Research groups and exhibition teams want to show small robots carrying one shared load with no leader. Each robot must choose its own motion from the level push or pull that it feels from the load. We need a collaborative transport platform: six mobile robots under one carrying frame. It moves boxed goods in any direction and turns in its own space.

It works indoors on dry, hard floors, crosses door sills and short ramps, and has people walking beside it. Pressing a stop on any robot, touching a robot near the floor, or losing the radio link must stop all six. One person must be able to lift a robot that has been taken out of the team. We expect to sell ten teams a year.

| Need | Target or limit |
|---|---|
| Payload, spread over the loading surface | 120 kg |
| Speed in the open | 1 m/s |
| Stop from 1 m/s, full load, level floor | within 0.5 m |
| Ramp, to climb and to hold with power off | 1:20 |
| Sill under any wheel, drive kept | 5 mm |
| Floor space, robots facing any way | 1700 x 1250 mm at most |
| Loading surface | at least 1100 x 350 mm |
| Loading height | 550 mm at most |
| Level force each robot must read, any direction | 100 N |
| Mass of one robot | 25 kg at most |
| Running time on one charge | 2 h |
| Production cost of a team | 40,000 euros at most |

# The design

## What six robots must push, hold and stop

Added up piece by piece the team weighs 134 kg unloaded, 12 kg over my first budget: six robots at 19.5 kg and a 17 kg frame. I therefore size for 134 + 120 = 254 kg.

- Ramp: 254 x 9.81 / 20 = 125 N.
- Drive: 125 N, plus about 50 N of rolling drag and 127 N to accelerate at 0.5 m/s², is 302 N. Over twelve wheels of 70 mm radius that is 1.8 N m each.
- Uneven floor: a stiff frame can rest on two diagonal corners. One robot then carries half of frame and payload, 672 N, plus its own 190 N. I take half of that total, 430 N, as the worst load on one tyre.

## Choices that shape the robot

| Question | Taken | Rejected, and why |
|---|---|---|
| Moving any way | Two driven wheels, with a free swivel over the axle's middle | Four mecanum wheels: 24 motors instead of 12 |
| Sills | Wheel and front caster on a rocker | Fixed axle between casters: 5 mm under a front caster lifts the axle |
| Ramp foot | Post slides in the frame | Bolted post: the middle robots hang |
| Feeling force | Two bar load cells behind crossed guides | Six-axis sensors: six of them, at thousands of euros each, would take much of the cost limit |
| Drive | Hub motor | Gearmotor inboard: rocker and caster already fill that space |

The posts stand 680 mm apart across and 540 mm along. With 445 mm over each robot's safety edge, neighbours clear by 95 mm at every heading with posts upright. Two leaning fully, 53 mm each at the floor ring, can touch, so the lean stop must come in from 7° to 6°.

## Keeping both tyres on the floor

Each rocker pivots midway between its front caster's stem and its wheel, 62 mm from either. The caster trails 26 mm, so its wheel may stand only 98 mm ahead of the axle. If both drive wheels then meet a 5 mm sill, the rocker turns atan(5/98) = 2.9° and the chassis 0.5° the other way, 3.4° in all. That is just where the tube meets the base plate; beyond it a caster would lift, not a tyre.

One 15 mm shaft through the keel carries both rockers. A rocker loads its front caster about as much as its tyre. With 430 N on each, 116 and up to 51 mm outside the keel wall, the shaft bends at 430 x 167 / 325 mm³ = 221 MPa, just below the roughly 240 MPa yield of 303. That is too little with people beside the load, so the shaft is 17-4PH stainless aged to H1025, which yields at 1000 MPa, 4.5 times the stress, and costs more to buy and turn.

The hub motor gives 3.5 N m against the 1.8 needed, and 200 rpm against 136 rpm for 1 m/s. Its 15 mm shaft sits in a split clamp under the rocker.

## A post that turns, slides and leans

The spindle runs in a back-to-back pair of 20 x 37 x 9 angular contact bearings. No cable crosses this joint, so it turns endlessly. A magnet on a rod below the spindle gives the angle to an encoder board.

At the foot of a 1:20 ramp the middle robot lies 540/20/2 = 13.5 mm below the line between its neighbours. On a ramp taken at an angle a corner robot can lie 680 x cos 32° / 20 = 29 mm low, and 14 mm of slide would leave it hanging. The spindle therefore drops 30 mm in its greased bronze liner, which is 38 mm long so that the clocking pin never leaves its keyway. The post heads are hollow, to clear the raised spindle as it leans, and of aluminium, since six in stainless would add 3 kg.

The liner sits in a bonded rubber bush, so the post can lean without its metal edges binding. A conical lip stops the lean at 7°. There the bush puts 7 x 6 = 42 N m into the spindle, about 110 MPa at the clocking-pin hole.

## Reading level force only

Weight and tilt must not reach the cells. Two crossed ball guides carry them and leave only level force. The cells take the level force 38 to 68 mm below the bush's middle, as the post slides, so 100 N of thrust can add 6.8 N m to the bush's moment. With 42 N m at the lean stop the guides see up to 49 N m, against 57 N m allowed. With 672 N of weight on their 8 kN that is 49/57 + 672/8000 = 0.94 of their static limit, too near on a nominal bush stiffness; a 6° stop brings it to 0.83.

A flexure rod with a 1.6 mm waist joins each 20 kg cell to the upper block. After 0.3 mm the thrust pad meets a land in the lower block, which protects the cells.

## Pieces for sixty robots a year

Sixty robots a year pay for no moulds or press tools, and the cost limit favours laser-cut blanks, sawn stock and bought units.

| Pieces | Material | Process |
|---|---|---|
| Base, keel, side frames, brackets | Stainless 304, 2 to 4 mm | Laser, brake; chassis welded |
| Caster beams, rocker tubes | Stainless 304 tube, 2 mm wall | Saw, drill |
| Hoop plate, deck | Aluminium 6061, 5052 | Laser, anodise |
| Post blocks, post plates, clamps | Aluminium 6061 | Mill |
| Post heads | Aluminium 6061 | Turn |
| Spindle | Stainless 303 | Turn, grind |
| Pivot shaft | Stainless 17-4PH, aged to H1025 | Turn, grind |
| Bushes, liners | Phosphor bronze | Turn |
| Flexure rods | Aluminium 7075 | Turn |
| Floor ring | Acetal | Laser, tap |
| Hood, end box, sonar mounts | PA12 | Print |
| Frame rails | Aluminium 6063 profile | Saw, drill, tap |
| Load board | Plywood | Saw |

Bent sheet keeps an inside radius equal to its thickness. Bearing seats are turned, bored or ground; the pivot holes are finished after welding, which would pull them out of line. Thin stainless sheet and tube keep the robot within one person's lift.

## Power, stops and leads

Each robot has a 25.2 V, 12 Ah pack, a two-channel servo driver and its own computer. Relays cut the drives and brake supply through the stop button and a safety radio. Springs apply the brakes when power goes. Touching the safety edge trips all six radios.

Each motor lead leaves through the hollow shaft, hangs in a slack loop of 21 mm radius and rises through a grommet. The harness to the deck runs round the deck's edge.

## Building it and opening it again

The chassis is welded first. Then come shaft, rockers, casters and motors, the electrics, floor ring, hoop plate, and the deck with its post. A shim centres the thrust pad while the flexure rods are locked. The frame is lowered over all six spindles, and washers retain them. Screwed post heads then close the way to the end screws, and to the gap under the washers, where a sinking robot could nip a finger.

To change a battery, turn aside any rear caster that has swung into its way, unplug it, undo two M4 screws and pull it out aft.

## Check against the brief

| Target | Verdict |
|---|---|
| 120 kg payload | To be tested: the pivot shaft yields at 1000/221 = 4.5 times its worst stress, and the spindle's 110 MPa is under the 240 MPa yield of 303, but fatigue at its pin hole is still to be worked out; whole team to be load tested |
| 1 m/s | Met: 200 rpm gives 1.47 m/s |
| Stop in 0.5 m | To be tested: 12 x 3 / 0.07 = 514 N gives 0.25 m plus reaction, but tyre grip decides, since the casters carry most of the weight |
| 1:20 ramp | Climb and hold met on the slope: 600 N rated drive and 514 N brakes against 125 N; with drag, 175 N, the tyres' quarter of the weight needs a grip of only 0.28. Crest and crossing at an angle to be tested: with the middle robots on a crest, an end pair can need 540/20 = 27 mm of drop, and at an angle a corner robot up to 680 x cos 32° / 20 = 29 mm; the spindles drop 30 mm, so no robot should hang, with 1 mm to spare for an uneven floor; if one does, the spindles need more slide |
| 5 mm sill | Drive contact met, with no margin: the worst case needs 3.4°, all that the rocker has; past it a caster lifts, not a tyre. Climbing takes a push of 0.66 of the load on a 60 mm caster; whether the tyres grip enough for that is to be worked out |
| Floor space | Met: 1525 x 1125 mm, of 1700 x 1250 mm |
| Loading surface and height | Met: 1280 x 410 mm at 489 mm, against 1100 x 350 mm and 550 mm |
| Read 100 N | To be tested: estimated free to about 130 N |
| Robot under 25 kg | Estimated 19.5 kg; to be weighed |
| 2 h | To be tested: 6 x 25.2 x 12 / 730 W = 2.5 h, with the 730 W an estimate |
| Any stop halts all six | Provided by the radio chain, which also trips when a radio falls silent; to be tested |
| 40,000 euros | Not costed, and to be priced before release; served by bar cells, hub motors and untooled parts, but scanners and speed monitoring are still to be added |

The first two points stay open; I accept the others:

- The frame pushes high on the post. Above an estimated 55 N laden, or 25 N empty, one pair of casters goes light and the rubber bush takes the rest. The 100 N to be read lies above both, so grip and reading at that lean must be worked out, and the bush set lower if either fails.
- Near obstacles the team slows to 0.3 m/s. A hit above about 0.4 m/s can overload the guides, which must then be checked. It could also injure someone alongside, so safety-rated scanners and speed monitoring must hold the team to 0.3 m/s unless its way is clear; the number of scanners is to be worked out, and both will weigh on the cost limit.
- A dead robot stops the team and cannot be towed on its brakes; its pack is changed where it stands.
- Wiring is exposed, so this is an indoor machine.

## Not yet fit to carry loads among visitors

The model that follows has no safety-rated scanners or speed monitoring. People walk beside the load, so that need is missed, and it holds up release until the scanners' number, places and stopping zones are worked out.

Nor has it a guard round the posts under the frame. When a robot sinks by 30 mm, the gap between its upper block and the post plate opens from 7 to 37 mm, and it closes under the load as the robot rises again. That could crush a finger, so a soft skirt must hang from each post plate, round the block, before release.

design.py (build123d, millimetres) builds the pieces and their assembly, and ends with product, the parts list, where each made piece names the folder of its shop programs. Its other words: bodies: what moves as one, the first standing still; joins: how the copies of a body hold; joints: a tree, each at 0 in the pose drawn; stops: copies that meet at the end of a range; rolls: how it runs on the floor; cables: drawn only; order: each copy with the way it comes from, and how far; show: about six seconds of the product at work; along: threaded on before the wire is fixed; carries: the load of its use; yearly: how many are made in a year; spec: the ratings, loads, sizes and flows of such a product; drives: what moves each axis; tools: tool points with their payload; tolerances: datums, sizes and fits that matter, by piece. Part 1 of 3:

FILE: design.py
"""Collaborative multi-robot transport platform: six differential-drive robots under one frame.

In a robot's own coordinates x points aft, y along the axle and z up from the floor; side -1 is its left.
"""

import math

from build123d import *


# ---- Team and frame
FRAME_W, FRAME_L, FRAME_TOP = 800, 1200, 480
RAIL, RAIL_CORNER, RAIL_CORE, RAIL_VOID = 30, 2, 6.8, 4.2  # 30-series profile, 8 mm slot
SLOT_MOUTH, SLOT_LIP, SLOT_W, SLOT_SIDE, SLOT_DEPTH = 8.2, 2.2, 16.5, 5.1, 9
RAIL_Z = FRAME_TOP - RAIL / 2
CROSS_L = FRAME_W - 2 * RAIL
RAIL_TAP, KEY_HOLE = 22, 6.5
PLATE, PLATE_T, PLATE_R, PLATE_PITCH = 120, 8, 3, 90
PLATE_Z = FRAME_TOP - RAIL - PLATE_T
POST_X, POST_Y = (FRAME_W - PLATE) / 2, (FRAME_L - PLATE) / 2
CROSS_YS = [y + s * PLATE_PITCH / 2 for y in (-POST_Y, 0, POST_Y) for s in (-1, 1)]
HEAD_D, HEAD_H, HEAD_BODY, HEAD_SHOULDER, NECK_D, CAP_D, CAP_H = 56, 68, 43, 5, 28, 36, 7
HEAD_KEY, HEAD_SOCKET, HEAD_SEAM = 6, (6, 8), (0.8, 0.5)  # hexagon socket: key, its depth and the drill's; groove at the neck's root: width, depth
PLUG_D, PLUG_PITCH, PLUG_L, PLUG_RELIEF = 48, 1.5, 7.5, (45.7, 2)  # the head plugs the way to the spindle's end screw
HEAD_HOLLOW = (40, 23)  # diameter, and height over the plate: clears the raised spindle's washer at full lean
PLATE_WASHER = (6.4, 12, 1.6)  # ISO 7089 M6
BOARD_W, BOARD_L, BOARD_T = 410, 1280, 9
HEADING = -20
# Place, heading, and the angle of the casters to the chassis
ROBOTS = [(-POST_X, -POST_Y, HEADING, 0), (POST_X, -POST_Y, HEADING, 0), (-POST_X, 0, HEADING, 0),
          (POST_X, 0, HEADING - 104, 104), (-POST_X, POST_Y, HEADING, 0), (POST_X, POST_Y, HEADING, 0)]

# ---- Load
REAM, REAM_R, REAM_FLAP = (300, 212, 57), 4, (44, 30, 0.8)  # the wrapper's end flap: drop, taper, thickness
REAM_STACKS = [(-28, -459, 2, 0), (-14, -466, 2, 2), (-4, 240, 4, 0), (-6, 462, 4, 0)]  # x, y, reams, reams below
CARTON, CARTON_SEAM, LID_H, LID_T = (306, 218), 52, 62, 3
LOW_CARTON, TALL_CARTON = (-4, -240, 247), (-6, 4, 288)  # x, y, height
STRAP_X = 28

# ---- Wheels and rockers
WHEEL_D, TYRE_W, TRACK, HUB_CAP_D = 140, 46, 306, 76
AXLE_Z = WHEEL_D / 2
AXLE_D, AXLE_FLAT, AXLE_END = 15, 6, 80
BRAKE_D, BRAKE_GAP = 78, 1  # on the motor's inner face, clear of rotor and clamp
MOTOR_LEAD, MOTOR_BEND, MOTOR_BELLY = 6, 21, (30.5, 69)  # diameter; radius and middle (x, z) of its slack belly
TUBE_WALL, TUBE_R = 2, 4
ROCKER_W, ROCKER_H, ROCKER_Y, ROCKER_Z = 76, 38, 77.5, 90
ROCKER_X0 = -138
ROCKER_X1 = 24  # at full droop its edge stays 6 clear of the motor's lead
ROCKER_HOLE = (-42, 6, 10)  # x, above the tube's middle, diameter
PIVOT_X, PIVOT_Z, PIVOT_D = -62, 68, 15
PIVOT_PLAY, PIVOT_HALF, PIVOT_STUD = 0.09, 111.5, 14.5  # the bushes close by 0.04 when pressed
LUG_W, LUG_T, LUG_DROP, LUG_YS = 44, 5, 15, (43.5, 100)
LUG_R = 15  # the front caster's wheel swings past this corner
BUSH_D, BUSH_PRESS, BUSH_FLANGE_D, BUSH_FLANGE_T = 19, 0.05, 26, 6
CLAMP_W, CLAMP_Y0, CLAMP_Y1, CLAMP_JAW, CLAMP_SLIT = 44, 84, 116, 14, 1.6
CLAMP_X, CLAMP_YS, ACCESS_D = 14, (93, 106), 10.5
CLAMP_Y, CLAMP_L, CLAMP_TOP = (CLAMP_Y0 + CLAMP_Y1) / 2, CLAMP_Y1 - CLAMP_Y0, ROCKER_Z - AXLE_Z
CASTER_X, CASTER_Y, CASTER_H, CASTER_D, CASTER_W, CASTER_TRAIL, CASTER_STEM = 124, 62, 90, 60, 20, 26, 20
CASTER_HEX, CHANNEL_NUT = (27, 3.5), (35, 19, 8)  # flats under the stem; the rear nut, which the beam's wall keeps from turning

# ---- Chassis
SHEET = 2
BASE_X0, BASE_X1, BASE_W, BASE_T, BASE_Z = -100, 138, 174, 3, 133
BASE_TOP = BASE_Z + BASE_T
NOSE_W, NOSE_DROP = 56, 36
NOSE_X = BASE_X0 - 2 * BASE_T
MOTOR_HOLE = (40, 58, 12)  # x, y, diameter
SOCKET_BODY, SOCKET_FLANGE, SOCKET_PITCH = (11.2, 18.8, 10), (16, 34, 3), 25  # XT60E panel socket
SOCKET_Y, SOCKET_Z, SOCKET_TAB = -14, 152, (42, 30)  # it faces aft, over the battery door
SOCKET_X = BASE_X1 + 2 * BASE_T
GROMMET_LIP, GROMMET_WALL = 1.5, 2
BEAM, BEAM_X0 = 38, 48
BEAM_Y, BEAM_Z = (BASE_W - BEAM) / 2, BASE_Z - BEAM
CASTER_SPACER = BEAM_Z - CASTER_H  # under the beams; in the rockers it spreads the nut's load
KEEL_W, KEEL_Z, KEEL_X0, KEEL_X1 = 74, 32, -48, 70
KEEL_NOSE, KEEL_TAIL, KEEL_CHIN, KEEL_STEP = -78, 86, 58, 66
KEEL_STOP_W, KEEL_STOP_H = 50, 20
BATTERY, PULL_STRAP, BATTERY_LEAD_Z = (116, 68, 97), (28, 25, 3), 125
FOAM, FOAM_GAP, FOAM_ZS = (50, 12, 5), 3.5, (-15, 15)  # strips on the door press the battery home
BATTERY_X0 = KEEL_X0 - SHEET
DOOR_X = BATTERY_X0 + BATTERY[0] + FOAM_GAP
DOOR_W, DOOR_Z0, DOOR_Z1, DOOR_EAR, DOOR_EAR_H, DOOR_SCREW = 69.4, 36, 130, 20, 24, (80, 80)
DOOR_SLOTS = ((-30, 0, 30), 44, 8)  # heights from the middle, length, width
DOOR_NOTCH = (14, 8.5)  # for the battery's lead
STRUT_Y, STRUT_W, STRUT_X, BRACE_W, BRACE_X = 82, 16, -52, 18, 30
BRACE_NECK, BRACE_TOP, STRUT_HOLE = 72, 80, (30, 4)  # where the brace's edges end; height and diameter of a hole in each bar
FLANGE_L, FLANGE_Y, FLANGE_EDGE = 30, 63, 7  # the side frame's top flange, and its screws from the edges

# ---- Floor ring
RING_D, RING_BORE, RING_T, RING_Z = 436, 396, 8, 19
RING_TOP = RING_Z + RING_T
RING_END, RING_PAD = 186, (100, 142, 146)  # flats fore and aft; x0, x1 and y of the pads under the brackets
EDGE_D, EDGE_LIP = 445, 2
EDGE_CHAMBER = (2, 5)  # the safety edge's two contact strips face each other across it
BRACKET_W, BRACKET_T, BRACKET_X, BRACKET_Z, BRACKET_ROOT, BRACKET_FOOT = 25, 4, 121, 91, 27, 20
BRACKET_PITCH, BRACKET_SCREW_Z, FOOT_SCREW = 12, 108, 13
SIDE_REACH, NOSE_REACH = 61, 84
RANGE_R, RANGE_ANGLE, RANGE_PITCH = 208, 24, 37
RING_SLOT, RING_SLOT_R, RING_SCREW = (12, 8), 207, (211, 133)  # a slot beside each wheel; radius and angle of a screw ahead of it

# ---- Uprights, hoop and deck
UPRIGHT_X, UPRIGHT_Y, UPRIGHT_AF, LOWER_UPRIGHT, UPPER_UPRIGHT = 80, 76, 8, 90, 70
UPRIGHT_STUD = 10
UPRIGHTS = [(x, y) for x in (-UPRIGHT_X, UPRIGHT_X) for y in (-UPRIGHT_Y, UPRIGHT_Y)]
HOOP_D, HOOP_BORE, HOOP_T, SHELF, ARM_W, SIDE_ARM_W = 410, 376, 5, (190, 184), 48, 20
HOOP_Z = BASE_TOP + LOWER_UPRIGHT
HOOP_TOP = HOOP_Z + HOOP_T
RIM_R, RIM_PITCH, RIM_ANGLES = 196, 20, (-54, 0, 54)  # pairs of screws in the rim's spare mounts
LED_W, LED_T, LED_COUNT = 10, 1.2, 78
DECK_D, DECK_T = 390, 4
DECK_Z = HOOP_TOP + UPPER_UPRIGHT
DECK_TOP = DECK_Z + DECK_T
DECK_SPARE, SPARE_PAIR = (-96, 90, 6), (10, 135, 3)  # x, y, diameter; two small holes by the right one: distance, angle, diameter

# ---- Post
HAT_L, HAT_W, HAT_H, HAT_T, HAT_FOOT = 82, 84, 44, 3, 16
HAT_WAY, HAT_PLUG_WAY = 40, 18  # in the roof, for the thrust seat, and open aft for the encoder's socket
HAT_SCREWS = [(x, s * (HAT_W / 2 + 9)) for s in (-1, 1) for x in (-32, 0, 32)]
PRINT_WALL, PRINT_PLAY = 2, 0.3
GUIDE_H, GUIDE_RAIL, GUIDE_PITCH = 14, (64, 24, 8.5), 40  # MGW12H miniature ball guide, 8 kN and 57 N m at rest
CARRIAGE, CARRIAGE_PITCH, CARRIAGE_TAP = (60.4, 40, 10.6), 28, 3.6
CROSSING, CROSSING_T, CROSSING_GROOVE, GROOVE_PLAY = 64, 10, 2, 0.1
CROSSING_Z = DECK_TOP + GUIDE_H - CROSSING_GROOVE
STAGE_TOP = CROSSING_Z + CROSSING_T - CROSSING_GROOVE + GUIDE_H
STAGE_PLATE, STAGE_SINK = (80, 116, 10), (6.5, 3)  # under the deck
BLOCK, BLOCK_NICK, NOTCH_R, LOWER_H, UPPER_H, BLOCK_GAP = 70, 6, 4.5, 28, 31, 27
LOWER_Z = DECK_TOP + HAT_H
LOWER_TOP = LOWER_Z + LOWER_H
UPPER_Z = LOWER_TOP + BLOCK_GAP
UPPER_TOP = UPPER_Z + UPPER_H
BLOCK_SCREWS, BLOCK_SINK = [(27, -18), (18, -27), (-27, 0), (0, 27)], (8, 6)
LOWER_NOTCH, UPPER_NOTCH = (24, 16), (14, 13.5)  # from the post's axis to the seat and to the side of a notch
CELL, CELL_L, CELL_Y, CELL_Z, CELL_PITCH, CELL_END, CELL_POTTING = 12.7, 80, 27, 390.5, 15, 5, (24, 0.8)
CELL_SCREW = CELL_L / 2 - CELL_END - CELL_PITCH / 2
ADAPTER = (12, 26, 8)
LINK_L, LINK_STUD, LINK_RELIEF, LINK_END = 37, 7, (3, 2), (7.1, 6)  # flexure rod
LINK_COLLAR, LINK_FLATS = (6, 3), 5  # next to the stud, so that the spanner's torque never passes the waist
LINK_WAIST, LINK_WAIST_R = 1.6, 2  # it bends at 115 MPa at the cell's rated travel
LINK_SLACK, LINK_PLAY = 1.5, 0.1  # in the upper block, at the rod's tip and round it
LINK_Z, LINK_ROOT = CELL_Z + CELL_SCREW, LOWER_NOTCH[0] - ADAPTER[2]
SEAT_D, SEAT_H, SEAT_SPIGOT, SEAT_SPIGOT_H, SEAT_FLAT = 33, 18, 24, 27.5, (10.5, 7)  # flat: from the axis, and its length
FOOT_D, FOOT_W, FOOT_T, FOOT_GAP, FOOT_GAP_H = 48, 36, 7, 17, 8  # the encoder board lies between the seat's two feet
ROD_WAY, SLIP = 12, 0.05
SPIGOT_PLAY = 0.02  # a location fit, since the spigot carries the post's moment
SLEEVE_D, SLEEVE_OUT, PAD_D = 36, 10, 30
OVERLOAD_GAP = 0.3  # the pad meets the lower block's bore within the cell's safe overload
STOP_LAND, STOP_RELIEF_D = 4, 38  # only the bore's top, nearest the rods, is the stop, so the post's tilt takes little of the gap
PAD_HEAD, PAD_POCKET_H, PAD_SOCKET, PAD_SCREW_Z = 15, 12, 28, 25
PAD_FLANGE, PAD_FLANGE_T, PAD_SCREW_R, PAD_SCREW_ANGLE = 50, 5, 22, 20
PAD_Z = STAGE_TOP + SEAT_H
SWIVEL_BORE, SWIVEL_D, SWIVEL_W, SWIVEL_LIP, SWIVEL_LIP_D = 20, 37, 9, 2, 32  # a back-to-back pair of 71904 bearings
SWIVEL_STACK, SWIVEL_TOP, SWIVEL_PLAY = 2 * SWIVEL_W, UPPER_TOP - SWIVEL_LIP, 0.1  # the play lies under the lip
COLLAR_D, COLLAR_T = 25, 3  # the frame rests on it
FLOAT, FLOAT_PLAY = 30, 0.08  # a robot drops so far into a hollow, by its own weight; the liner closes by 0.03 when pressed
LINER_D, LINER_L, LINER_FLANGE = 30, 36, 2  # long enough to keep the clocking pin in its keyway over the whole drop
LINER_Z = SWIVEL_TOP + COLLAR_T + LINER_FLANGE
TILT_D, TILT_PRESS, TILT_WALL, TILT_L = 50, 0.08, 1.5, 22  # bonded rubber bush: its outer sleeve
TILT_TUBE_D, TILT_TUBE_L = 36, 36  # and its inner tube
TILT_Z = LINER_Z + TILT_TUBE_L / 2
LEAN, BOSS_D, BOSS_H, BOSS_LIP = 7, 58, 30, 3  # at that angle the bush's tube lies against the lip of the post plate's boss, between the rails
SPINDLE_TOP = LINER_Z + LINER_L + FLOAT - SWIVEL_TOP
TIP_D, TIP_L, TIP_TAP, END_WASHER = 12, 5, (5, 10, 12.5), (25, 3.5)  # lead-in cone; size, thread and drill of the end screw
PIN_D, PIN_L, PIN_REACH, PIN_Z = 6, 20, 12.5, 37  # sets the heading's zero to 0.3 degrees, one way only
KEYWAY_PLAY, KEYWAY_FLOOR = 0.05, 0.3
SPINDLE_SEAT, SPINDLE_END, RELIEF_D, RELIEF_W = SWIVEL_STACK - 0.5, SWIVEL_STACK + 10, 14.5, 2
ROD_D, ROD_L, ROD_STUD, ROD_NECK, ROD_TAP, ROD_DRILL, MAGNET_SEAT, MAGNET_SUNK = 8, 59, 10, 4.6, 12, 15, 6.1, 2.5

# ---- Electrics
PCB_T, SPACER_H, XT60_PITCH = 1.6, 15, 7.2
POWER_BOARD, POWER_X = (120, 124), -33
POWER_HOLES = [*[(x, s * 56) for x in (-53, 21) for s in (-1, 1)], (-53, 0), (53, 0)]
POWER_PLUGS = {"battery": (-52, -14), "driver": (-52, 14), "can": (-55, 29), "radio": (-55, 42), "brakes": (-47, 47),
               "range left": (-42, -57), "sonar left": (-29, -57), "harness": (-3, -57), "stop": (30, -54), "switch": (41, -54), "charge": (53, -54),
               "range right": (-42, 57), "sonar right": (-29, 57), "sonar rim": (-12, 57), "light": (7, 57), "router": (35, 57), "computer": (50, 55)}
CONTROL_BOARD, CONTROL_HOLES = (42, 88), (17, 40)
CONTROL_PLUGS = {"harness": (15, -14), "computer": (0, -38), "encoder": (-15, -26), "amplifier": (-15, 26)}
ENCODER_BOARD, ENCODER_X, ENCODER_PITCH, ENCODER_SPACER = (61, 15), 13.5, 25, 4
ENCODER_PLUG = (24, 0)  # its mouth stands 3 out of the post bracket's aft face
ENCODER_TOP = STAGE_TOP + FOOT_GAP_H - ENCODER_SPACER
HOOD, HOOD_AT, HOOD_SCREW, HOOD_WINDOW = (48, 108, 40), (134, -12), 48.5, (12, 9, 31)  # window: width, height, level
HOOD_ANCHOR = (14, 9, 2)  # tongue to which the leads are tied
HOOD_RECESS, HOOD_RECESS_Y = (10, 4, 0.6), -28
AMPLIFIER, AMPLIFIER_AT, AMPLIFIER_PITCH, AMPLIFIER_WELL = (32, 72, 28), (88, 18), 84, 8
RADIO, RADIO_X, RADIO_SCREWS = (28, 60, 20), -78, (-6, 20)
DRIVER, DRIVER_SCREWS = (150, 97, 31), (68, 35)
COMPUTER, COMPUTER_SCREWS = (116, 120, 48), (45, 54)
ROUTER, ROUTER_X, ROUTER_SCREWS = (64, 132, 38), 80, (20, 42)
END_BOX, END_BOX_AT, END_WALL = (27, 50, 62), (189.5, -62, 116), 2.5
END_BOX_FLOOR, END_BOX_SCREWS, END_RECESS = 11, (-14, 14), 6
STOP_AT, SWITCH_AT, JACK_AT = (8, 24), (-9, 50), (12, 50)  # across the aft panel and up
PANEL_X = END_BOX[0] / 2 - END_RECESS
ARM_T = 3
ARM_TONGUE = 20
SONAR_Z, SONAR_PITCH, SONAR_CAN, SONAR_BOARD = 172, 21, 13, (42, 20)
HOLDER, HOLDER_FACE, HOLDER_LUG = (46, 37, 3), 7, (16, 8)  # plate, its distance from the upright's axis, lug
SONAR_SOCKET, SONAR_SOCKET_AT = (13, 3.5, 8), (5, -8.5)  # under the transducers of the two side sonars
HOLDER_BORE = 9.6  # over the upright's corners
HANGER, HANGER_R, HANGER_ANGLES, HANGER_DROP = (3, 57, 28), 198, (150, 180, 210), 16  # under the rim: plate, its radius, and down to the sonar
HANGER_BOSS = (7, 7, 12)
INSERT_D, INSERT_L = 4, 4  # heat-set insert M3
ANTENNA_AT, ANTENNA_ANGLE, ANTENNA_L, ANTENNA_D, TIES = (38, -192), 40, 190, 11, (8, 172)
BLADE, BLADE_AT = (18, 106, 5), (106, -65)
LEAD_PLUG_AT, NOSE_TIE_X = (-12, -64), -160
NOTE, NOTE_AT, NOTED = (50, 32, 0.3), (5, -85), (1, 2)

M3_HOLE, M4_HOLE, M5_HOLE, M6_HOLE, STEM_HOLE, PILOT = 3.4, 4.5, 5.5, 6.6, 10.5, 2.3
CLINCH_HOLE, CLINCH_D, CLINCH_H, CLINCH_SHANK = 5.4, 7.9, 2, 0.9  # self-clinching nut M4
LEAD_IN, M5_SINK = 0.5, 11.2  # the head of ISO 10642
TAP_DRILL = {3: 2.5, 4: 3.3, 5: 4.2, 6: 5, 8: 6.8, 10: 8.5}
UP = (Align.CENTER, Align.CENTER, Align.MIN)
DOWN = (Align.CENTER, Align.CENTER, Align.MAX)
SIDES = (-1, 1)


def corners(x, y, at=(0, 0)):
    return [(at[0] + a * x, at[1] + b * y) for a in SIDES for b in SIDES]


def polar(r, angle, at=(0, 0)):
    return at[0] + r * math.cos(math.radians(angle)), at[1] + r * math.sin(math.radians(angle))


def half_section(points):
    """The outline (radius, z) of a turned piece, ready to revolve about Z."""
    with BuildSketch(Plane.XZ) as section:
        with BuildLine():
            Polyline(*points, close=True)
        make_face()
    return section.sketch


def folded(plane, line, t):
    """The section of a sheet along its middle line, with square bends of inside radius t."""
    points = [Vector(*p) for p in line]
    ways = [(b - a).normalized() for a, b in zip(points, points[1:])]
    lefts = [Vector(-w.Y, w.X) * (t / 2) for w in ways]
    shifts = [lefts[0], *(a + b for a, b in zip(lefts, lefts[1:])), lefts[-1]]
    with BuildSketch(plane) as section:
        with BuildLine():
            Polyline(*[p + s for p, s in zip(points, shifts)], *[p - s for p, s in zip(points, shifts)][::-1], close=True)
        make_face()
        for p, s, a, b in zip(points[1:], shifts[1:], ways, ways[1:]):
            inward = s if a.cross(b).Z > 0 else -s
            fillet(section.vertices().sort_by_distance(p + inward)[0], t)
            fillet(section.vertices().sort_by_distance(p - inward)[0], 2 * t)
    return section.sketch


def bore(points, into, d, depth):
    """Round holes that start at the points and run the way 'into'."""
    with Locations(*[Plane(p, z_dir=into) for p in points]):
        Cylinder(d / 2, depth, align=UP, mode=Mode.SUBTRACT)


def tapped(points, into, size, thread, drilled):
    bore(points, into, size, thread)
    bore(points, into, TAP_DRILL[size], drilled)


# ================================================================ Frame
def rail_slot():
    """One slot of the profile, from the left of its mouth to the right, on the side that faces +y."""
    top = RAIL / 2
    right = [(SLOT_W / 2 - SLOT_DEPTH + SLOT_SIDE, top - SLOT_DEPTH), (SLOT_W / 2, top - SLOT_SIDE), (SLOT_W / 2, top - SLOT_LIP),
             (SLOT_MOUTH / 2, top - SLOT_LIP), (SLOT_MOUTH / 2, top)]
    return [(-x, y) for x, y in right[::-1]] + right


def rail_section():
    with BuildSketch() as section:
        RectangleRounded(RAIL, RAIL, RAIL_CORNER)
        with PolarLocations(0, 4):
            Polygon(*rail_slot(), align=None, mode=Mode.SUBTRACT)
        Circle(RAIL_CORE / 2, mode=Mode.SUBTRACT)
        with Locations(*corners(11.6, 11.6)):
            Circle(RAIL_VOID / 2, mode=Mode.SUBTRACT)
    return section.sketch


def make_long_rail():
    with BuildPart() as rail:
        extrude(rail_section(), FRAME_L / 2, both=True)
        bore([(-RAIL / 2, 0, z) for z in CROSS_YS], (1, 0, 0), KEY_HOLE, RAIL)
    return rail.part


def make_cross_rail():
    with BuildPart() as rail:
        extrude(rail_section(), CROSS_L / 2, both=True)
        for s in SIDES:
            bore([(0, 0, s * CROSS_L / 2)], (0, 0, -s), 8, RAIL_TAP)
    return rail.part


def plate_outline():
    with BuildSketch() as outline:
        RectangleRounded(PLATE, PLATE, PLATE_R)
        with GridLocations(PLATE_PITCH, PLATE_PITCH, 2, 2):
            Circle(M6_HOLE / 2, mode=Mode.SUBTRACT)
        with PolarLocations(PLATE_PITCH / 2, 4):
            Circle(M6_HOLE / 2, mode=Mode.SUBTRACT)
    return outline.sketch


def make_corner_plate():
    with BuildPart() as plate:
        extrude(plate_outline(), PLATE_T)
        Hole(PLUG_D / 2)
    return plate.part


TILT_SEAT, TILT_RUBBER_D = TILT_Z + TILT_L / 2 - PLATE_Z, TILT_D - 2 * TILT_WALL


def lean_stop(z):
    """The radius that the bush's tube reaches at full lean, z over the post plate's underside."""
    return TILT_TUBE_D / 2 / math.cos(math.radians(LEAN)) + (PLATE_Z + z - TILT_Z) * math.tan(math.radians(LEAN))


def make_post_plate():
    """Its boss takes the tilt bush from below, against a shoulder, and ends in the lip that stops the lean."""
    r, lip = TILT_D / 2, BOSS_H - BOSS_LIP
    with BuildPart() as plate:
        extrude(plate_outline(), PLATE_T)
        Cylinder(BOSS_D / 2, BOSS_H, align=UP)
        seat = [(0, 0), (r + LEAD_IN, 0), (r, LEAD_IN), (r, TILT_SEAT), (TILT_RUBBER_D / 2, TILT_SEAT), (TILT_RUBBER_D / 2, lip),
                (lean_stop(lip), lip), (lean_stop(BOSS_H), BOSS_H), (0, BOSS_H)]
        revolve(half_section(seat), Axis.Z, mode=Mode.SUBTRACT)
    return plate.part


def liner_outline():
    """From the face that rests on the spindle's collar up; z = 0 lies under the bush's tube."""
    r = (LINER_D + BUSH_PRESS) / 2
    return [(TILT_TUBE_D / 2 - 0.5, -LINER_FLANGE), (TILT_TUBE_D / 2, 0.5 - LINER_FLANGE), (TILT_TUBE_D / 2, 0), (r, 0), (r, LINER_L - 0.5), (r - 0.5, LINER_L)]


def make_post_liner():
    """The spindle slides in it, greased, and its pin in the keyway."""
    r = SWIVEL_BORE / 2
    with BuildPart() as liner:
        way = [(r + LEAD_IN, LINER_L), (r, LINER_L - LEAD_IN), (r, LEAD_IN - LINER_FLANGE), (r + LEAD_IN, -LINER_FLANGE)]
        revolve(half_section([*liner_outline(), *way]), Axis.Z)
        Box(PIN_REACH + KEYWAY_FLOOR, PIN_D + KEYWAY_PLAY, 2 * LINER_L, align=(Align.MIN, Align.CENTER, Align.CENTER), mode=Mode.SUBTRACT)
    return liner.part


def plug_outline():
    """From the thread's tip up to the head's body; z = 0 is the corner plate's top."""
    r, (relief, wide) = PLUG_D / 2, PLUG_RELIEF
    return [(r - 1, -PLUG_L), (r, 1 - PLUG_L), (r, -wide), (relief / 2, -wide), (relief / 2, 0), (HEAD_D / 2 - 0.5, 0), (HEAD_D / 2, 0.5)]


HEAD_NECK_Z = HEAD_BODY + HEAD_SHOULDER + 1


def head_outline():
    cap = HEAD_H - CAP_H
    return [(HEAD_D / 2, HEAD_BODY), (HEAD_D / 2 - 3, HEAD_BODY + HEAD_SHOULDER), (NECK_D / 2, HEAD_NECK_Z),
            (NECK_D / 2, cap - 4), (CAP_D / 2, cap), (CAP_D / 2, HEAD_H - 1), (CAP_D / 2 - 1, HEAD_H)]


def make_post_head():
    wide, deep = HEAD_SEAM
    with BuildPart() as head:
        revolve(half_section([(0, -PLUG_L), *plug_outline(), *head_outline(), (0, HEAD_H)]), Axis.Z)
        bore([(0, 0, -PLUG_L)], (0, 0, 1), HEAD_HOLLOW[0], PLUG_L + HEAD_HOLLOW[1])
        with BuildSketch(Plane.XZ):
            with Locations((NECK_D / 2 - deep, HEAD_NECK_Z)):
                Rectangle(2 * deep, wide, align=(Align.MIN, Align.MIN))
        revolve(axis=Axis.Z, mode=Mode.SUBTRACT)
        with BuildSketch(Plane.XY.offset(HEAD_H)):
            RegularPolygon(HEAD_KEY / 2 + 0.05, 6, major_radius=False)
        extrude(amount=-HEAD_SOCKET[0], mode=Mode.SUBTRACT)
        bore([(0, 0, HEAD_H)], (0, 0, -1), HEAD_KEY, HEAD_SOCKET[1])
    return head.part


def make_load_board():
    with BuildPart() as board:
        Box(BOARD_W, BOARD_L, BOARD_T, align=UP)
    return board.part


# ================================================================ Chassis
SOCKET_HOLES = [(SOCKET_X, SOCKET_Y + s * SOCKET_PITCH / 2, SOCKET_Z - BASE_Z) for s in SIDES]
SOCKET_WINDOW = (SOCKET_BODY[0] + 0.6, SOCKET_BODY[1] + 0.6, 1)
BASE_M3 = [(POWER_X + x, y) for x, y in POWER_HOLES]
ROUTER_HOLES = [(ROUTER_X + ROUTER_SCREWS[0], s * ROUTER_SCREWS[1]) for s in SIDES]


def base_outline():
    with BuildSketch() as outline:
        with Locations(((BASE_X0 + BASE_X1) / 2, 0)):
            RectangleRounded(BASE_X1 - BASE_X0, BASE_W, 3)
        with Locations(*[(MOTOR_HOLE[0], s * MOTOR_HOLE[1]) for s in SIDES]):
            Circle(MOTOR_HOLE[2] / 2, mode=Mode.SUBTRACT)
        with Locations(*ROUTER_HOLES):
            Circle(M4_HOLE / 2, mode=Mode.SUBTRACT)
    return outline.sketch


def make_base_plate():
    with BuildPart() as plate:
        extrude(base_outline(), BASE_T)
        nose = [(BASE_X0 + 5, BASE_T / 2), (NOSE_X + BASE_T / 2, BASE_T / 2), (NOSE_X + BASE_T / 2, -NOSE_DROP)]
        extrude(folded(Plane.XZ, nose, BASE_T), NOSE_W / 2, both=True)
        tab = [(BASE_X1 - 5, BASE_T / 2), (SOCKET_X - BASE_T / 2, BASE_T / 2), (SOCKET_X - BASE_T / 2, SOCKET_TAB[1])]
        extrude(folded(Plane.XZ.offset(-SOCKET_Y), tab, BASE_T), SOCKET_TAB[0] / 2, both=True)
        with BuildSketch(Plane((SOCKET_X, SOCKET_Y, SOCKET_Z - BASE_Z), x_dir=(0, 0, 1), z_dir=(-1, 0, 0))):
            RectangleRounded(*SOCKET_WINDOW)
        extrude(amount=BASE_T, mode=Mode.SUBTRACT)
        bore(SOCKET_HOLES, (-1, 0, 0), 3, BASE_T)
        bore([(*p, 0) for p in UPRIGHTS], (0, 0, 1), 5, BASE_T)  # for self-clinching studs M5
        bore([(*p, 0) for p in BASE_M3], (0, 0, 1), 3, BASE_T)
        bore([(NOSE_X, s * BRACKET_PITCH / 2, BRACKET_SCREW_Z - BASE_Z) for s in SIDES], (1, 0, 0), CLINCH_HOLE, BASE_T)
    return plate.part


def make_keel_wall():
    """Lies flat: y is the height over the keel's underside."""
    top, step = BASE_Z - KEEL_Z, KEEL_STEP - KEEL_Z
    with BuildPart() as wall:
        with BuildSketch():
            Polygon((KEEL_X0, 0), (KEEL_X1, 0), (KEEL_X1, step - 10), (KEEL_TAIL, step), (KEEL_TAIL, top), (KEEL_NOSE, top), (KEEL_NOSE, KEEL_CHIN - KEEL_Z), align=None)
        extrude(amount=SHEET)
        bore([(PIVOT_X, PIVOT_Z - KEEL_Z, 0)], (0, 0, 1), PIVOT_D, SHEET)
        bore([(DOOR_SCREW[0], DOOR_SCREW[1] - KEEL_Z, 0)], (0, 0, 1), M4_HOLE, SHEET)
    return wall.part


def make_keel_floor():
    """The battery lies on it, against the tab."""
    x = BATTERY_X0 - SHEET / 2
    with BuildPart() as floor:
        with Locations((KEEL_X0, 0)):
            Box(KEEL_X1 - KEEL_X0, KEEL_W - 2 * SHEET, SHEET, align=(Align.MIN, Align.CENTER, Align.MIN))
        extrude(folded(Plane.XZ, [(KEEL_X0 + 5, SHEET / 2), (x, SHEET / 2), (x, KEEL_STOP_H)], SHEET), KEEL_STOP_W / 2, both=True)
    return floor.part


def door_outline():
    with BuildSketch() as outline:
        RectangleRounded(DOOR_W - 4 * SHEET, DOOR_Z1 - DOOR_Z0, 2)
        with Locations(*[(0, y) for y in DOOR_SLOTS[0]]):
            SlotOverall(*DOOR_SLOTS[1:], mode=Mode.SUBTRACT)
        with Locations((SOCKET_Y, (DOOR_Z1 - DOOR_Z0) / 2)):
            RectangleRounded(DOOR_NOTCH[0], 2 * DOOR_NOTCH[1], 2, mode=Mode.SUBTRACT)
    return outline.sketch


DOOR_Z = (DOOR_Z0 + DOOR_Z1) / 2
DOOR_EAR_Y = DOOR_SCREW[1] - DOOR_Z


def make_battery_door():
    x = (DOOR_W - SHEET) / 2
    with BuildPart() as door:
        extrude(door_outline(), SHEET)
        for s in SIDES:
            ear = [(s * (x - 6), SHEET / 2), (s * x, SHEET / 2), (s * x, DOOR_EAR)]
            extrude(folded(Plane.XZ.offset(-DOOR_EAR_Y), ear, SHEET), DOOR_EAR_H / 2, both=True)
            bore([(s * DOOR_W / 2, DOOR_EAR_Y, DOOR_SCREW[0] - DOOR_X)], (-s, 0, 0), CLINCH_HOLE, SHEET)
    return door.part


def tube_section(x, w, h):
    with BuildSketch(Plane.YZ.offset(x)) as section:
        RectangleRounded(w, h, TUBE_R)
        RectangleRounded(w - 2 * TUBE_WALL, h - 2 * TUBE_WALL, TUBE_R - TUBE_WALL, mode=Mode.SUBTRACT)
    return section.sketch


def beam_holes(side):
    """Start, way in and diameter."""
    return [((CASTER_X, side * (CASTER_Y - BEAM_Y), -BEAM / 2), (0, 0, 1), STEM_HOLE),
            *[((BRACKET_X + s * BRACKET_PITCH / 2, side * BEAM / 2, BRACKET_SCREW_Z - BEAM_Z - BEAM / 2), (0, -side, 0), CLINCH_HOLE) for s in SIDES]]


def make_caster_beam(side):
    with BuildPart() as beam:
        extrude(tube_section(BEAM_X0, BEAM, BEAM), BASE_X1 - BEAM_X0)
        for at, into, d in beam_holes(side):
            bore([at], into, d, TUBE_WALL + 1)
    return beam.part


def make_left_caster_beam():
    return make_caster_beam(-1)


def make_right_caster_beam():
    return make_caster_beam(1)


FLANGE_XS = (STRUT_X + FLANGE_EDGE, STRUT_X + FLANGE_L - FLANGE_EDGE)
FLANGE_SCREWS = [(x, s * (FLANGE_Y + FLANGE_EDGE)) for s in SIDES for x in FLANGE_XS]
STRUT_TOP = LOWER_UPRIGHT - 2 * SHEET


def side_frame_outline():
    """Strut and brace, up to the bend; y is the height over the base plate."""
    root, end, (level, d) = STRUT_X + STRUT_W, STRUT_X + FLANGE_L, STRUT_HOLE
    fore, aft = BRACE_X + (root - BRACE_X) * level / BRACE_NECK, BRACE_X + BRACE_W + (end - BRACE_X - BRACE_W) * level / BRACE_TOP
    with BuildSketch() as outline:
        with Locations((STRUT_X, 0)):
            Rectangle(STRUT_W, STRUT_TOP, align=(Align.MIN, Align.MIN))
        Polygon((BRACE_X, 0), (BRACE_X + BRACE_W, 0), (end, BRACE_TOP), (end, STRUT_TOP), (root, STRUT_TOP), (root, BRACE_NECK), align=None)
        with Locations((STRUT_X + STRUT_W / 2, level), ((fore + aft) / 2, level)):
            Circle(d / 2, mode=Mode.SUBTRACT)
    return outline.sketch


def flange_holes(side):
    return [(x, LOWER_UPRIGHT, SHEET / 2 + side * (STRUT_Y - FLANGE_Y - FLANGE_EDGE)) for x in FLANGE_XS]


def make_side_frame(side):
    """Lies flat; its flange turns inward, and is screwed under the hoop plate."""
    m = SHEET / 2
    with BuildPart() as frame:
        extrude(side_frame_outline(), SHEET)
        flange = [(BRACE_TOP, m), (LOWER_UPRIGHT - m, m), (LOWER_UPRIGHT - m, m + side * (STRUT_Y - FLANGE_Y))]
        extrude(folded(Plane.YZ.offset(STRUT_X + FLANGE_L / 2), flange, SHEET), FLANGE_L / 2, both=True)
        bore(flange_holes(side), (0, -1, 0), CLINCH_HOLE, SHEET)
    return frame.part


def make_left_side_frame():
    return make_side_frame(-1)


def make_right_side_frame():
    return make_side_frame(1)


def bracket_line(reach):
    """Middle line of a ring bracket, from the face that it is screwed to (x = 0) to the ring (z = 0)."""
    m, high = BRACKET_T / 2, BRACKET_Z - RING_TOP
    return [(m, high + BRACKET_ROOT), (m, high + m), (reach + m, high + m), (reach + m, m), (reach + BRACKET_FOOT, m)]


def make_ring_bracket(reach):
    with BuildPart() as bracket:
        extrude(folded(Plane.XZ, bracket_line(reach), BRACKET_T), BRACKET_W / 2, both=True)
        bore([(0, s * BRACKET_PITCH / 2, BRACKET_SCREW_Z - RING_TOP) for s in SIDES], (1, 0, 0), M4_HOLE, BRACKET_T)
        bore([(reach + FOOT_SCREW, s * BRACKET_PITCH / 2, 0) for s in SIDES], (0, 0, 1), M4_HOLE, BRACKET_T)
    return bracket.part


def make_side_bracket():
    return make_ring_bracket(SIDE_REACH)


def make_nose_bracket():
    return make_ring_bracket(NOSE_REACH)


RING_M4 = [*[(BRACKET_X + a * BRACKET_PITCH / 2, s * (BASE_W / 2 + SIDE_REACH + FOOT_SCREW)) for s in SIDES for a in SIDES],
           *[(NOSE_X - NOSE_REACH - FOOT_SCREW, s * BRACKET_PITCH / 2) for s in SIDES]]
RANGE_ANGLES = [180 - s * RANGE_ANGLE for s in SIDES]
RANGE_SCREWS = [polar(RANGE_PITCH / 2, a + 90 * s, polar(RANGE_R, a)) for a in RANGE_ANGLES for s in SIDES]
RING_SCREWS = [polar(RING_SCREW[0], s * RING_SCREW[1]) for s in SIDES]
RING_M3 = RANGE_SCREWS + RING_SCREWS


def make_floor_ring():
    x0, x1, y = RING_PAD
    with BuildSketch() as opening:
        Circle(RING_BORE / 2)
        Rectangle(2 * RING_END, RING_D, mode=Mode.INTERSECT)
        with Locations(*[((x0 + x1) / 2, s * (y + 20)) for s in SIDES]):
            RectangleRounded(x1 - x0, 40, 6, mode=Mode.SUBTRACT)
        with Locations(*[(0, s * RING_SLOT_R) for s in SIDES]):
            RectangleRounded(*RING_SLOT, 1)
    with BuildPart() as ring:
        Cylinder(RING_D / 2, RING_T, align=UP)
        extrude(opening.sketch, RING_T, mode=Mode.SUBTRACT)
        bore([(*p, 0) for p in RING_M4], (0, 0, 1), 4, RING_T)
        bore([(*p, 0) for p in RING_M3], (0, 0, 1), 3, RING_T)
    return ring.part


TIE_W, TIE_T = 3.6, 1
TIE_SPOTS = [polar(along, ANTENNA_ANGLE, ANTENNA_AT) for along in TIES]
RIM_SCREWS = [polar(RIM_PITCH / 2, a + 90 * s, polar(RIM_R, a)) for a in RIM_ANGLES for s in SIDES]
HANGER_HOLES = [(-HANGER_BOSS[0] / 2, s * (HANGER[1] - HANGER_BOSS[1]) / 2) for s in SIDES]
HANGER_SCREWS = [polar(y, a + 90, polar(HANGER_R + x, a)) for a in HANGER_ANGLES for x, y in HANGER_HOLES]
RADIO_HOLES = [(RADIO_X + RADIO_SCREWS[0], s * RADIO_SCREWS[1]) for s in SIDES]


def make_hoop_plate():
    with BuildPart() as hoop:
        with BuildSketch():
            Rectangle(*SHELF)
            Rectangle(HOOP_D, ARM_W)
            with Locations(*[(HOOP_D / 4, s * (SHELF[1] - SIDE_ARM_W) / 2) for s in SIDES]):
                Rectangle(HOOP_D / 2, SIDE_ARM_W)
            with Locations(*TIE_SPOTS):
                Circle(15)
            Circle(HOOP_D / 2, mode=Mode.INTERSECT)
        extrude(amount=HOOP_T)
        with BuildSketch():
            Circle(HOOP_D / 2)
            Circle(HOOP_BORE / 2, mode=Mode.SUBTRACT)
        extrude(amount=HOOP_T)
        with BuildSketch():
            with Locations(*UPRIGHTS):
                Circle(M5_HOLE / 2)
            with Locations(*corners(*DRIVER_SCREWS), *corners(*COMPUTER_SCREWS), *FLANGE_SCREWS, *RADIO_HOLES):
                Circle(M4_HOLE / 2)
            with Locations(*HANGER_SCREWS):
                Circle(M3_HOLE / 2)
            with Locations(*RIM_SCREWS):
                Circle(2)
            with Locations(*[polar(ANTENNA_D / 2 + TIE_T / 2, ANTENNA_ANGLE + 90 * s, spot) for spot in TIE_SPOTS for s in SIDES]):
                Circle(M4_HOLE / 2)
        extrude(amount=HOOP_T, mode=Mode.SUBTRACT)
    return hoop.part


AMPLIFIER_SCREWS = [(AMPLIFIER_AT[0], AMPLIFIER_AT[1] + s * AMPLIFIER_PITCH / 2) for s in SIDES]
CARRIAGE_HOLES = corners(CARRIAGE_PITCH / 2, CARRIAGE_PITCH / 2)
DECK_M3 = corners(*CONTROL_HOLES, HOOD_AT)
SPARE_HOLES = [polar(s * SPARE_PAIR[0], SPARE_PAIR[1], DECK_SPARE[:2]) for s in SIDES]
HOOD_HOLES = [(HOOD_AT[0], HOOD_AT[1] + s * HOOD_SCREW) for s in SIDES]


def make_deck():
    with BuildPart() as deck:
        Cylinder(DECK_D / 2, DECK_T, align=UP)
        with Locations(*[(*p, DECK_T) for p in UPRIGHTS]):
            CounterSinkHole(M5_HOLE / 2, M5_SINK / 2, counter_sink_angle=90)
        for points, d in (([(DECK_SPARE[0], s * DECK_SPARE[1]) for s in SIDES], DECK_SPARE[2]), (HAT_SCREWS, M4_HOLE), (HOOD_HOLES + CARRIAGE_HOLES, M3_HOLE),
                          (AMPLIFIER_SCREWS, 4), (DECK_M3, 3), (SPARE_HOLES, SPARE_PAIR[2])):
            bore([(*p, 0) for p in points], (0, 0, 1), d, DECK_T)
    return deck.part


# ================================================================ Rocker
def rocker_holes(side):
    """Start, way in and diameter."""
    clamp = [(s * CLAMP_X, side * (y - ROCKER_Y)) for s in SIDES for y in CLAMP_YS]
    return [((-CASTER_X, side * (CASTER_Y - ROCKER_Y), -ROCKER_H / 2), (0, 0, 1), STEM_HOLE),
            ((ROCKER_HOLE[0], side * ROCKER_W / 2, ROCKER_HOLE[1]), (0, -side, 0), ROCKER_HOLE[2]),
            *[((*p, -ROCKER_H / 2), (0, 0, 1), M6_HOLE) for p in clamp], *[((*p, ROCKER_H / 2), (0, 0, -1), ACCESS_D) for p in clamp]]


def make_rocker_tube(side):
    with BuildPart() as tube:
        extrude(tube_section(ROCKER_X0, ROCKER_W, ROCKER_H), ROCKER_X1 - ROCKER_X0)
        for at, into, d in rocker_holes(side):
            bore([at], into, d, TUBE_WALL + 1)
    return tube.part


def make_left_rocker_tube():
    return make_rocker_tube(-1)


def make_right_rocker_tube():
    return make_rocker_tube(1)


def make_rocker_lug():
    with BuildPart() as lug:
        with BuildSketch() as outline:
            with Locations((0, -LUG_DROP)):
                Rectangle(LUG_W, LUG_DROP + ROCKER_Z - PIVOT_Z, align=(Align.CENTER, Align.MIN))
            fillet(outline.vertices().group_by(Axis.Y)[0], LUG_R)
        extrude(amount=LUG_T)
        Hole(BUSH_D / 2)
    return lug.part


def bush_outline():
    r = (BUSH_D + BUSH_PRESS) / 2
    return [(BUSH_FLANGE_D / 2 - 0.5, -BUSH_FLANGE_T), (BUSH_FLANGE_D / 2, 0.5 - BUSH_FLANGE_T), (BUSH_FLANGE_D / 2, 0), (r, 0), (r, LUG_T + 0.5), (r - 0.5, LUG_T + 1)]


def make_pivot_bush():
    r = PIVOT_D / 2
    with BuildPart() as bush:
        revolve(half_section([*bush_outline(), (r + 0.4, LUG_T + 1), (r, LUG_T + 0.6), (r, 0.4 - BUSH_FLANGE_T), (r + 0.4, -BUSH_FLANGE_T)]), Axis.Z)
    return bush.part


def shaft_end():
    """From the journal to the tip."""
    r, tip = (PIVOT_D - PIVOT_PLAY) / 2, PIVOT_HALF + PIVOT_STUD
    return [(r, PIVOT_HALF - 0.6), (r - 0.6, PIVOT_HALF), (4, PIVOT_HALF), (4, PIVOT_HALF + 2), (5, PIVOT_HALF + 2), (5, tip - 1), (4, tip)]


def make_pivot_shaft():
    end = [*shaft_end(), (0, PIVOT_HALF + PIVOT_STUD)]
    with BuildPart() as shaft:
        revolve(half_section([*[(r, -z) for r, z in end[::-1]], *end]), Axis.Z)
    return shaft.part


CLAMP_HOLES = [(s * CLAMP_X, y - CLAMP_Y) for s in SIDES for y in CLAMP_YS]


def make_axle_clamp():
    """The motor's shaft lies on Y. Its screws draw the slit shut, and a set screw bears on the shaft's flat."""
    with BuildPart() as clamp:
        with Locations((0, 0, -CLAMP_JAW)):
            Box(CLAMP_W, CLAMP_L, CLAMP_JAW + CLAMP_TOP, align=UP)
        bore([(0, -CLAMP_L / 2, 0)], (0, 1, 0), AXLE_D, CLAMP_L)
        chamfer(clamp.edges().filter_by(GeomType.CIRCLE), LEAD_IN)
        Box(CLAMP_W, CLAMP_L, CLAMP_SLIT, align=(Align.MIN, Align.CENTER, Align.CENTER), mode=Mode.SUBTRACT)
        bore([(*p, CLAMP_TOP) for p in CLAMP_HOLES], (0, 0, -1), M6_HOLE, CLAMP_TOP)
        bore([(*p, -CLAMP_JAW) for p in [*CLAMP_HOLES, (0, 0)]], (0, 0, 1), 6, CLAMP_JAW)
    return clamp.part

# ================================================================ Post
def hat_line():
    y, m = (HAT_W - HAT_T) / 2, HAT_T / 2
    return [(-HAT_W / 2 - HAT_FOOT, m), (-y, m), (-y, HAT_H - m), (y, HAT_H - m), (y, m), (HAT_W / 2 + HAT_FOOT, m)]


def hat_opening():
    with BuildSketch() as opening:
        RectangleRounded(HAT_WAY, HAT_WAY, 4)
        Rectangle(HAT_L, HAT_PLUG_WAY, align=(Align.MIN, Align.CENTER))
    return opening.sketch


def make_post_bracket():
    with BuildPart() as hat:
        extrude(folded(Plane.YZ, hat_line(), HAT_T), HAT_L / 2, both=True)
        extrude(hat_opening(), HAT_H, mode=Mode.SUBTRACT)
        with Locations(*BLOCK_SCREWS):
            Hole(M5_HOLE / 2)
        with Locations(*HAT_SCREWS):
            Hole(M4_HOLE / 2)
    return hat.part


def make_encoder_cover():
    wide, high = HAT_W - 2 * HAT_T - 1.2, HAT_H - HAT_T - 0.8
    with BuildPart() as cover:
        Box(HAT_L, wide, high, align=UP)
        chamfer(cover.edges().filter_by(Axis.X).group_by(Axis.Z)[-1], 1.2)
        with Locations((0, 0, PRINT_WALL)):
            Box(HAT_L - 2 * PRINT_WALL, wide - 2 * PRINT_WALL - 1, high, align=UP, mode=Mode.SUBTRACT)
        with Locations((HAT_L / 2, 0, high)):  # way for the encoder board
            Box(4 * PRINT_WALL, HAT_PLUG_WAY, 14, mode=Mode.SUBTRACT)
        Box(CARRIAGE[0] + 2 * PRINT_PLAY, CARRIAGE[1] + 2 * PRINT_PLAY, PRINT_WALL, align=UP, mode=Mode.SUBTRACT)  # round the lower carriage
    return cover.part


def make_stage_plate():
    """Ties the lower carriage to the post bracket's feet through the deck; z = 0 is its underside."""
    t = STAGE_PLATE[2]
    with BuildPart() as plate:
        Box(*STAGE_PLATE, align=UP)
        bore([(*p, 0) for p in CARRIAGE_HOLES], (0, 0, 1), M3_HOLE, t)
        bore([(*p, 0) for p in CARRIAGE_HOLES], (0, 0, 1), *STAGE_SINK)
        bore([(*p, 0) for p in HAT_SCREWS], (0, 0, 1), 4, t)
    return plate.part


CROSSING_SCREWS = {1: [(s * GUIDE_PITCH / 2, 0, CROSSING_T) for s in SIDES], -1: [(0, s * GUIDE_PITCH / 2, 0) for s in SIDES]}  # heads on top, and underneath


def make_cross_plate():
    """Holds one guide rail under it along X, and one on it along Y."""
    wide = GUIDE_RAIL[1] + GROOVE_PLAY
    with BuildPart() as plate:
        Box(CROSSING, CROSSING, CROSSING_T, align=UP)
        Box(CROSSING, wide, CROSSING_GROOVE, align=UP, mode=Mode.SUBTRACT)
        with Locations((0, 0, CROSSING_T)):
            Box(wide, CROSSING, CROSSING_GROOVE, align=DOWN, mode=Mode.SUBTRACT)
        with Locations(*[Plane(p, z_dir=(0, 0, s)) for s in SIDES for p in CROSSING_SCREWS[s]]):
            CounterSinkHole(M5_HOLE / 2, M5_SINK / 2, CROSSING_T, 90)
    return plate.part


def block_outline(notch):
    """A post block from above: a notch for each load cell, and a nick at the other two corners."""
    seat, side = notch
    with BuildSketch() as outline:
        Rectangle(BLOCK, BLOCK)
        with Locations((-seat - BLOCK / 2, -side - BLOCK / 2), (side + BLOCK / 2, seat + BLOCK / 2)):
            RectangleRounded(BLOCK, BLOCK, NOTCH_R, mode=Mode.SUBTRACT)
        with Locations(*[(s * (BLOCK - BLOCK_NICK), -s * (BLOCK - BLOCK_NICK)) for s in SIDES]):
            RectangleRounded(BLOCK, BLOCK, NOTCH_R, mode=Mode.SUBTRACT)
    return outline.sketch


def notch_holes(notch, spots):
    """For spots (across, z) on the seat of each notch: the points, and the way in."""
    return [([(-notch[0], -y, z) for y, z in spots], (1, 0, 0)), ([(y, notch[0], z) for y, z in spots], (0, -1, 0))]


CELL_SPOTS = [(CELL_Y, CELL_Z - CELL_SCREW + s * CELL_PITCH / 2 - LOWER_Z) for s in SIDES]
LINK_SPOTS = [(CELL_Y, LINK_Z - UPPER_Z)]
LINK_HOLE, LINK_GRIP = LINK_L + LINK_SLACK - LINK_ROOT + UPPER_NOTCH[0], LINK_L - LINK_ROOT - LINK_END[1] / 2
LINK_SCREWS = [(LINK_GRIP, -CELL_Y), (CELL_Y, -LINK_GRIP)]
PAD_SCREWS = [polar(PAD_SCREW_R, PAD_SCREW_ANGLE + 90 * k) for k in range(4)]
ENCODER_SCREWS = [(s * ENCODER_PITCH / 2, 0) for s in SIDES]
ENCODER_HOLES = [(x - ENCODER_X, y) for x, y in ENCODER_SCREWS]
CELL_TAP, PAD_TAP, BLOCK_TAP, ENCODER_TAP = (4, 13.5, 16), (3, 8, 10), (5, 12), (3, 6, 8)  # size, thread, drilled
STOP_BORE = SLEEVE_D + 2 * OVERLOAD_GAP


def make_lower_block():
    with BuildPart() as block:
        extrude(block_outline(LOWER_NOTCH), LOWER_H)
        Hole(STOP_BORE / 2)
        bore([(0, 0, 0)], (0, 0, 1), STOP_RELIEF_D, LOWER_H - STOP_LAND)
        chamfer(block.faces().sort_by(Axis.Z)[-1].inner_wires()[0].edges(), LEAD_IN)
        bore([(*p, 0) for p in BLOCK_SCREWS], (0, 0, 1), TAP_DRILL[5], LOWER_H)
        bore([(*p, 0) for p in BLOCK_SCREWS], (0, 0, 1), *BLOCK_TAP)
        bore([(*p, LOWER_H) for p in BLOCK_SCREWS], (0, 0, -1), *BLOCK_SINK)
        for points, into in notch_holes(LOWER_NOTCH, CELL_SPOTS):
            tapped(points, into, *CELL_TAP)
    return block.part


SWIVEL_SEAT, PAD_RECESS = UPPER_H - SWIVEL_LIP + SWIVEL_PLAY, PAD_FLANGE + 1


def make_upper_block():
    r = SWIVEL_D / 2
    with BuildPart() as block:
        extrude(block_outline(UPPER_NOTCH), UPPER_H)
        seat = [(0, 0), (PAD_RECESS / 2, 0), (PAD_RECESS / 2, PAD_FLANGE_T), (r + LEAD_IN, PAD_FLANGE_T), (r, PAD_FLANGE_T + LEAD_IN), (r, SWIVEL_SEAT),
                (SWIVEL_LIP_D / 2, SWIVEL_SEAT), (SWIVEL_LIP_D / 2, UPPER_H), (0, UPPER_H)]
        revolve(half_section(seat), Axis.Z, mode=Mode.SUBTRACT)
        tapped([(*p, PAD_FLANGE_T) for p in PAD_SCREWS], (0, 0, 1), *PAD_TAP)
        for points, into in notch_holes(UPPER_NOTCH, LINK_SPOTS):
            bore(points, into, LINK_END[0], LINK_HOLE)
        bore([(*p, UPPER_H) for p in LINK_SCREWS], (0, 0, -1), 4, UPPER_TOP - LINK_Z)
    return block.part


ADAPTER_HOLES = [(0, k * CELL_PITCH / 2) for k in (-1, 0, 1)]


def make_cell_adapter():
    with BuildPart() as adapter:
        Box(*ADAPTER, align=UP)
        with Locations(*ADAPTER_HOLES):
            Hole(2)
    return adapter.part


def link_outline():
    """Before the waist and the thread's relief are cut; z = 0 lies on the adapter."""
    r, collar, end = (LINK_END[0] - LINK_PLAY) / 2, LINK_COLLAR[0] / 2, LINK_L - LINK_END[1]
    return [(1.5, -LINK_STUD), (2, 0.5 - LINK_STUD), (2, 0), (collar, 0), (collar, end), (r, end), (r, LINK_L)]


def make_flexure_rod():
    """Passes a cell the force along it; its long waist lets it give sideways and up and down."""
    start, end = LINK_COLLAR[1], LINK_L - LINK_END[1]
    with BuildPart() as rod:
        revolve(half_section([(0, -LINK_STUD), *link_outline(), (0, LINK_L)]), Axis.Z)
        chamfer(rod.edges().group_by(Axis.Z)[-1], LEAD_IN)
        with BuildSketch(Plane.XZ) as waist:
            with Locations((LINK_WAIST / 2, start)):
                Rectangle(LINK_END[0], end - start, align=(Align.MIN, Align.MIN))
            fillet(waist.vertices().group_by(Axis.X)[0], LINK_WAIST_R)
            with Locations((LINK_RELIEF[0] / 2, 0)):
                Rectangle(LINK_END[0], LINK_RELIEF[1], align=(Align.MIN, Align.MAX))
        revolve(axis=Axis.Z, mode=Mode.SUBTRACT)
        with Locations(*[(0, s * LINK_FLATS, 0) for s in SIDES]):
            Box(LINK_END[0], LINK_FLATS, start + LINK_WAIST_R, align=UP, mode=Mode.SUBTRACT)
    return rod.part


SEAT_TOP = SEAT_H + SEAT_SPIGOT_H


def seat_outline():
    """From the spigot's tip down; z = 0 lies on the upper carriage."""
    r = (SEAT_SPIGOT - SPIGOT_PLAY) / 2
    return [(r - 0.5, SEAT_TOP), (r, SEAT_TOP - 0.5), (r, SEAT_H), (SEAT_D / 2, SEAT_H), (SEAT_D / 2, FOOT_T), (FOOT_D / 2, FOOT_T), (FOOT_D / 2, 0)]


def make_thrust_seat():
    with BuildPart() as seat:
        revolve(half_section([(ROD_WAY / 2, SEAT_TOP), *seat_outline(), (ROD_WAY / 2, 0)]), Axis.Z)
        Box(FOOT_W, FOOT_W, SEAT_TOP, align=UP, mode=Mode.INTERSECT)
        Box(FOOT_D, FOOT_GAP, FOOT_GAP_H, align=UP, mode=Mode.SUBTRACT)
        with Locations((SEAT_FLAT[0], 0, SEAT_TOP)):
            Box(SEAT_SPIGOT, SEAT_SPIGOT, SEAT_FLAT[1], align=(Align.MIN, Align.CENTER, Align.MAX), mode=Mode.SUBTRACT)
        bore([(*p, 0) for p in CARRIAGE_HOLES], (0, 0, 1), M3_HOLE, FOOT_T)
        tapped([(*p, FOOT_GAP_H) for p in ENCODER_SCREWS], (0, 0, 1), *ENCODER_TAP)
    return seat.part


PAD_H, PAD_FLANGE_Z, PAD_NECK_Z = SWIVEL_TOP - SWIVEL_STACK - PAD_Z, UPPER_Z - PAD_Z, LOWER_TOP + SLEEVE_OUT - PAD_Z


def pad_outline():
    """Before its neck is cut."""
    r, head, top = (SWIVEL_D - SLIP) / 2, PAD_H - PAD_HEAD, PAD_FLANGE_Z + PAD_FLANGE_T
    return [(SLEEVE_D / 2 - 0.5, 0), (SLEEVE_D / 2, 0.5), (SLEEVE_D / 2, head), (r, head), (r, PAD_FLANGE_Z), (PAD_FLANGE / 2, PAD_FLANGE_Z),
            (PAD_FLANGE / 2, top), (r, top), (r, PAD_H - 0.5), (r - 0.5, PAD_H)]


def pad_socket():
    r = SEAT_SPIGOT / 2
    return [(r + LEAD_IN, 0), (r, LEAD_IN), (r, PAD_SOCKET), (ROD_WAY / 2, PAD_SOCKET)]


def make_thrust_pad():
    """Is screwed to the upper block, carries the lower swivel bearing's outer ring on its rim, and stands on the seat with its sleeve."""
    with BuildPart() as pad:
        revolve(half_section([*pad_socket()[::-1], *pad_outline(), (ROD_WAY / 2, PAD_H)]), Axis.Z)
        with BuildSketch(Plane.XZ):
            with Locations((PAD_D / 2, PAD_NECK_Z)):
                Rectangle(PAD_D, PAD_H - PAD_HEAD - PAD_NECK_Z, align=(Align.MIN, Align.MIN))
        revolve(axis=Axis.Z, mode=Mode.SUBTRACT)
        bore([(0, 0, PAD_H)], (0, 0, -1), SWIVEL_LIP_D, PAD_POCKET_H)
        bore([(*p, PAD_FLANGE_Z) for p in PAD_SCREWS], (0, 0, 1), M3_HOLE, PAD_FLANGE_T)
        bore([(0, 0, PAD_SCREW_Z)], (1, 0, 0), 5, SLEEVE_D / 2)
    return pad.part


def spindle_outline():
    """From the lower end up to the collar; z = 0 lies on the upper bearing."""
    r = SWIVEL_BORE / 2
    return [(7.2, -SPINDLE_END), (8, 0.8 - SPINDLE_END), (8, -SPINDLE_SEAT - RELIEF_W), (RELIEF_D / 2, -SPINDLE_SEAT - RELIEF_W), (RELIEF_D / 2, -SPINDLE_SEAT),
            (r - 0.5, -SPINDLE_SEAT), (r, 0.5 - SPINDLE_SEAT), (r, 0), (COLLAR_D / 2, 0), (COLLAR_D / 2, COLLAR_T)]
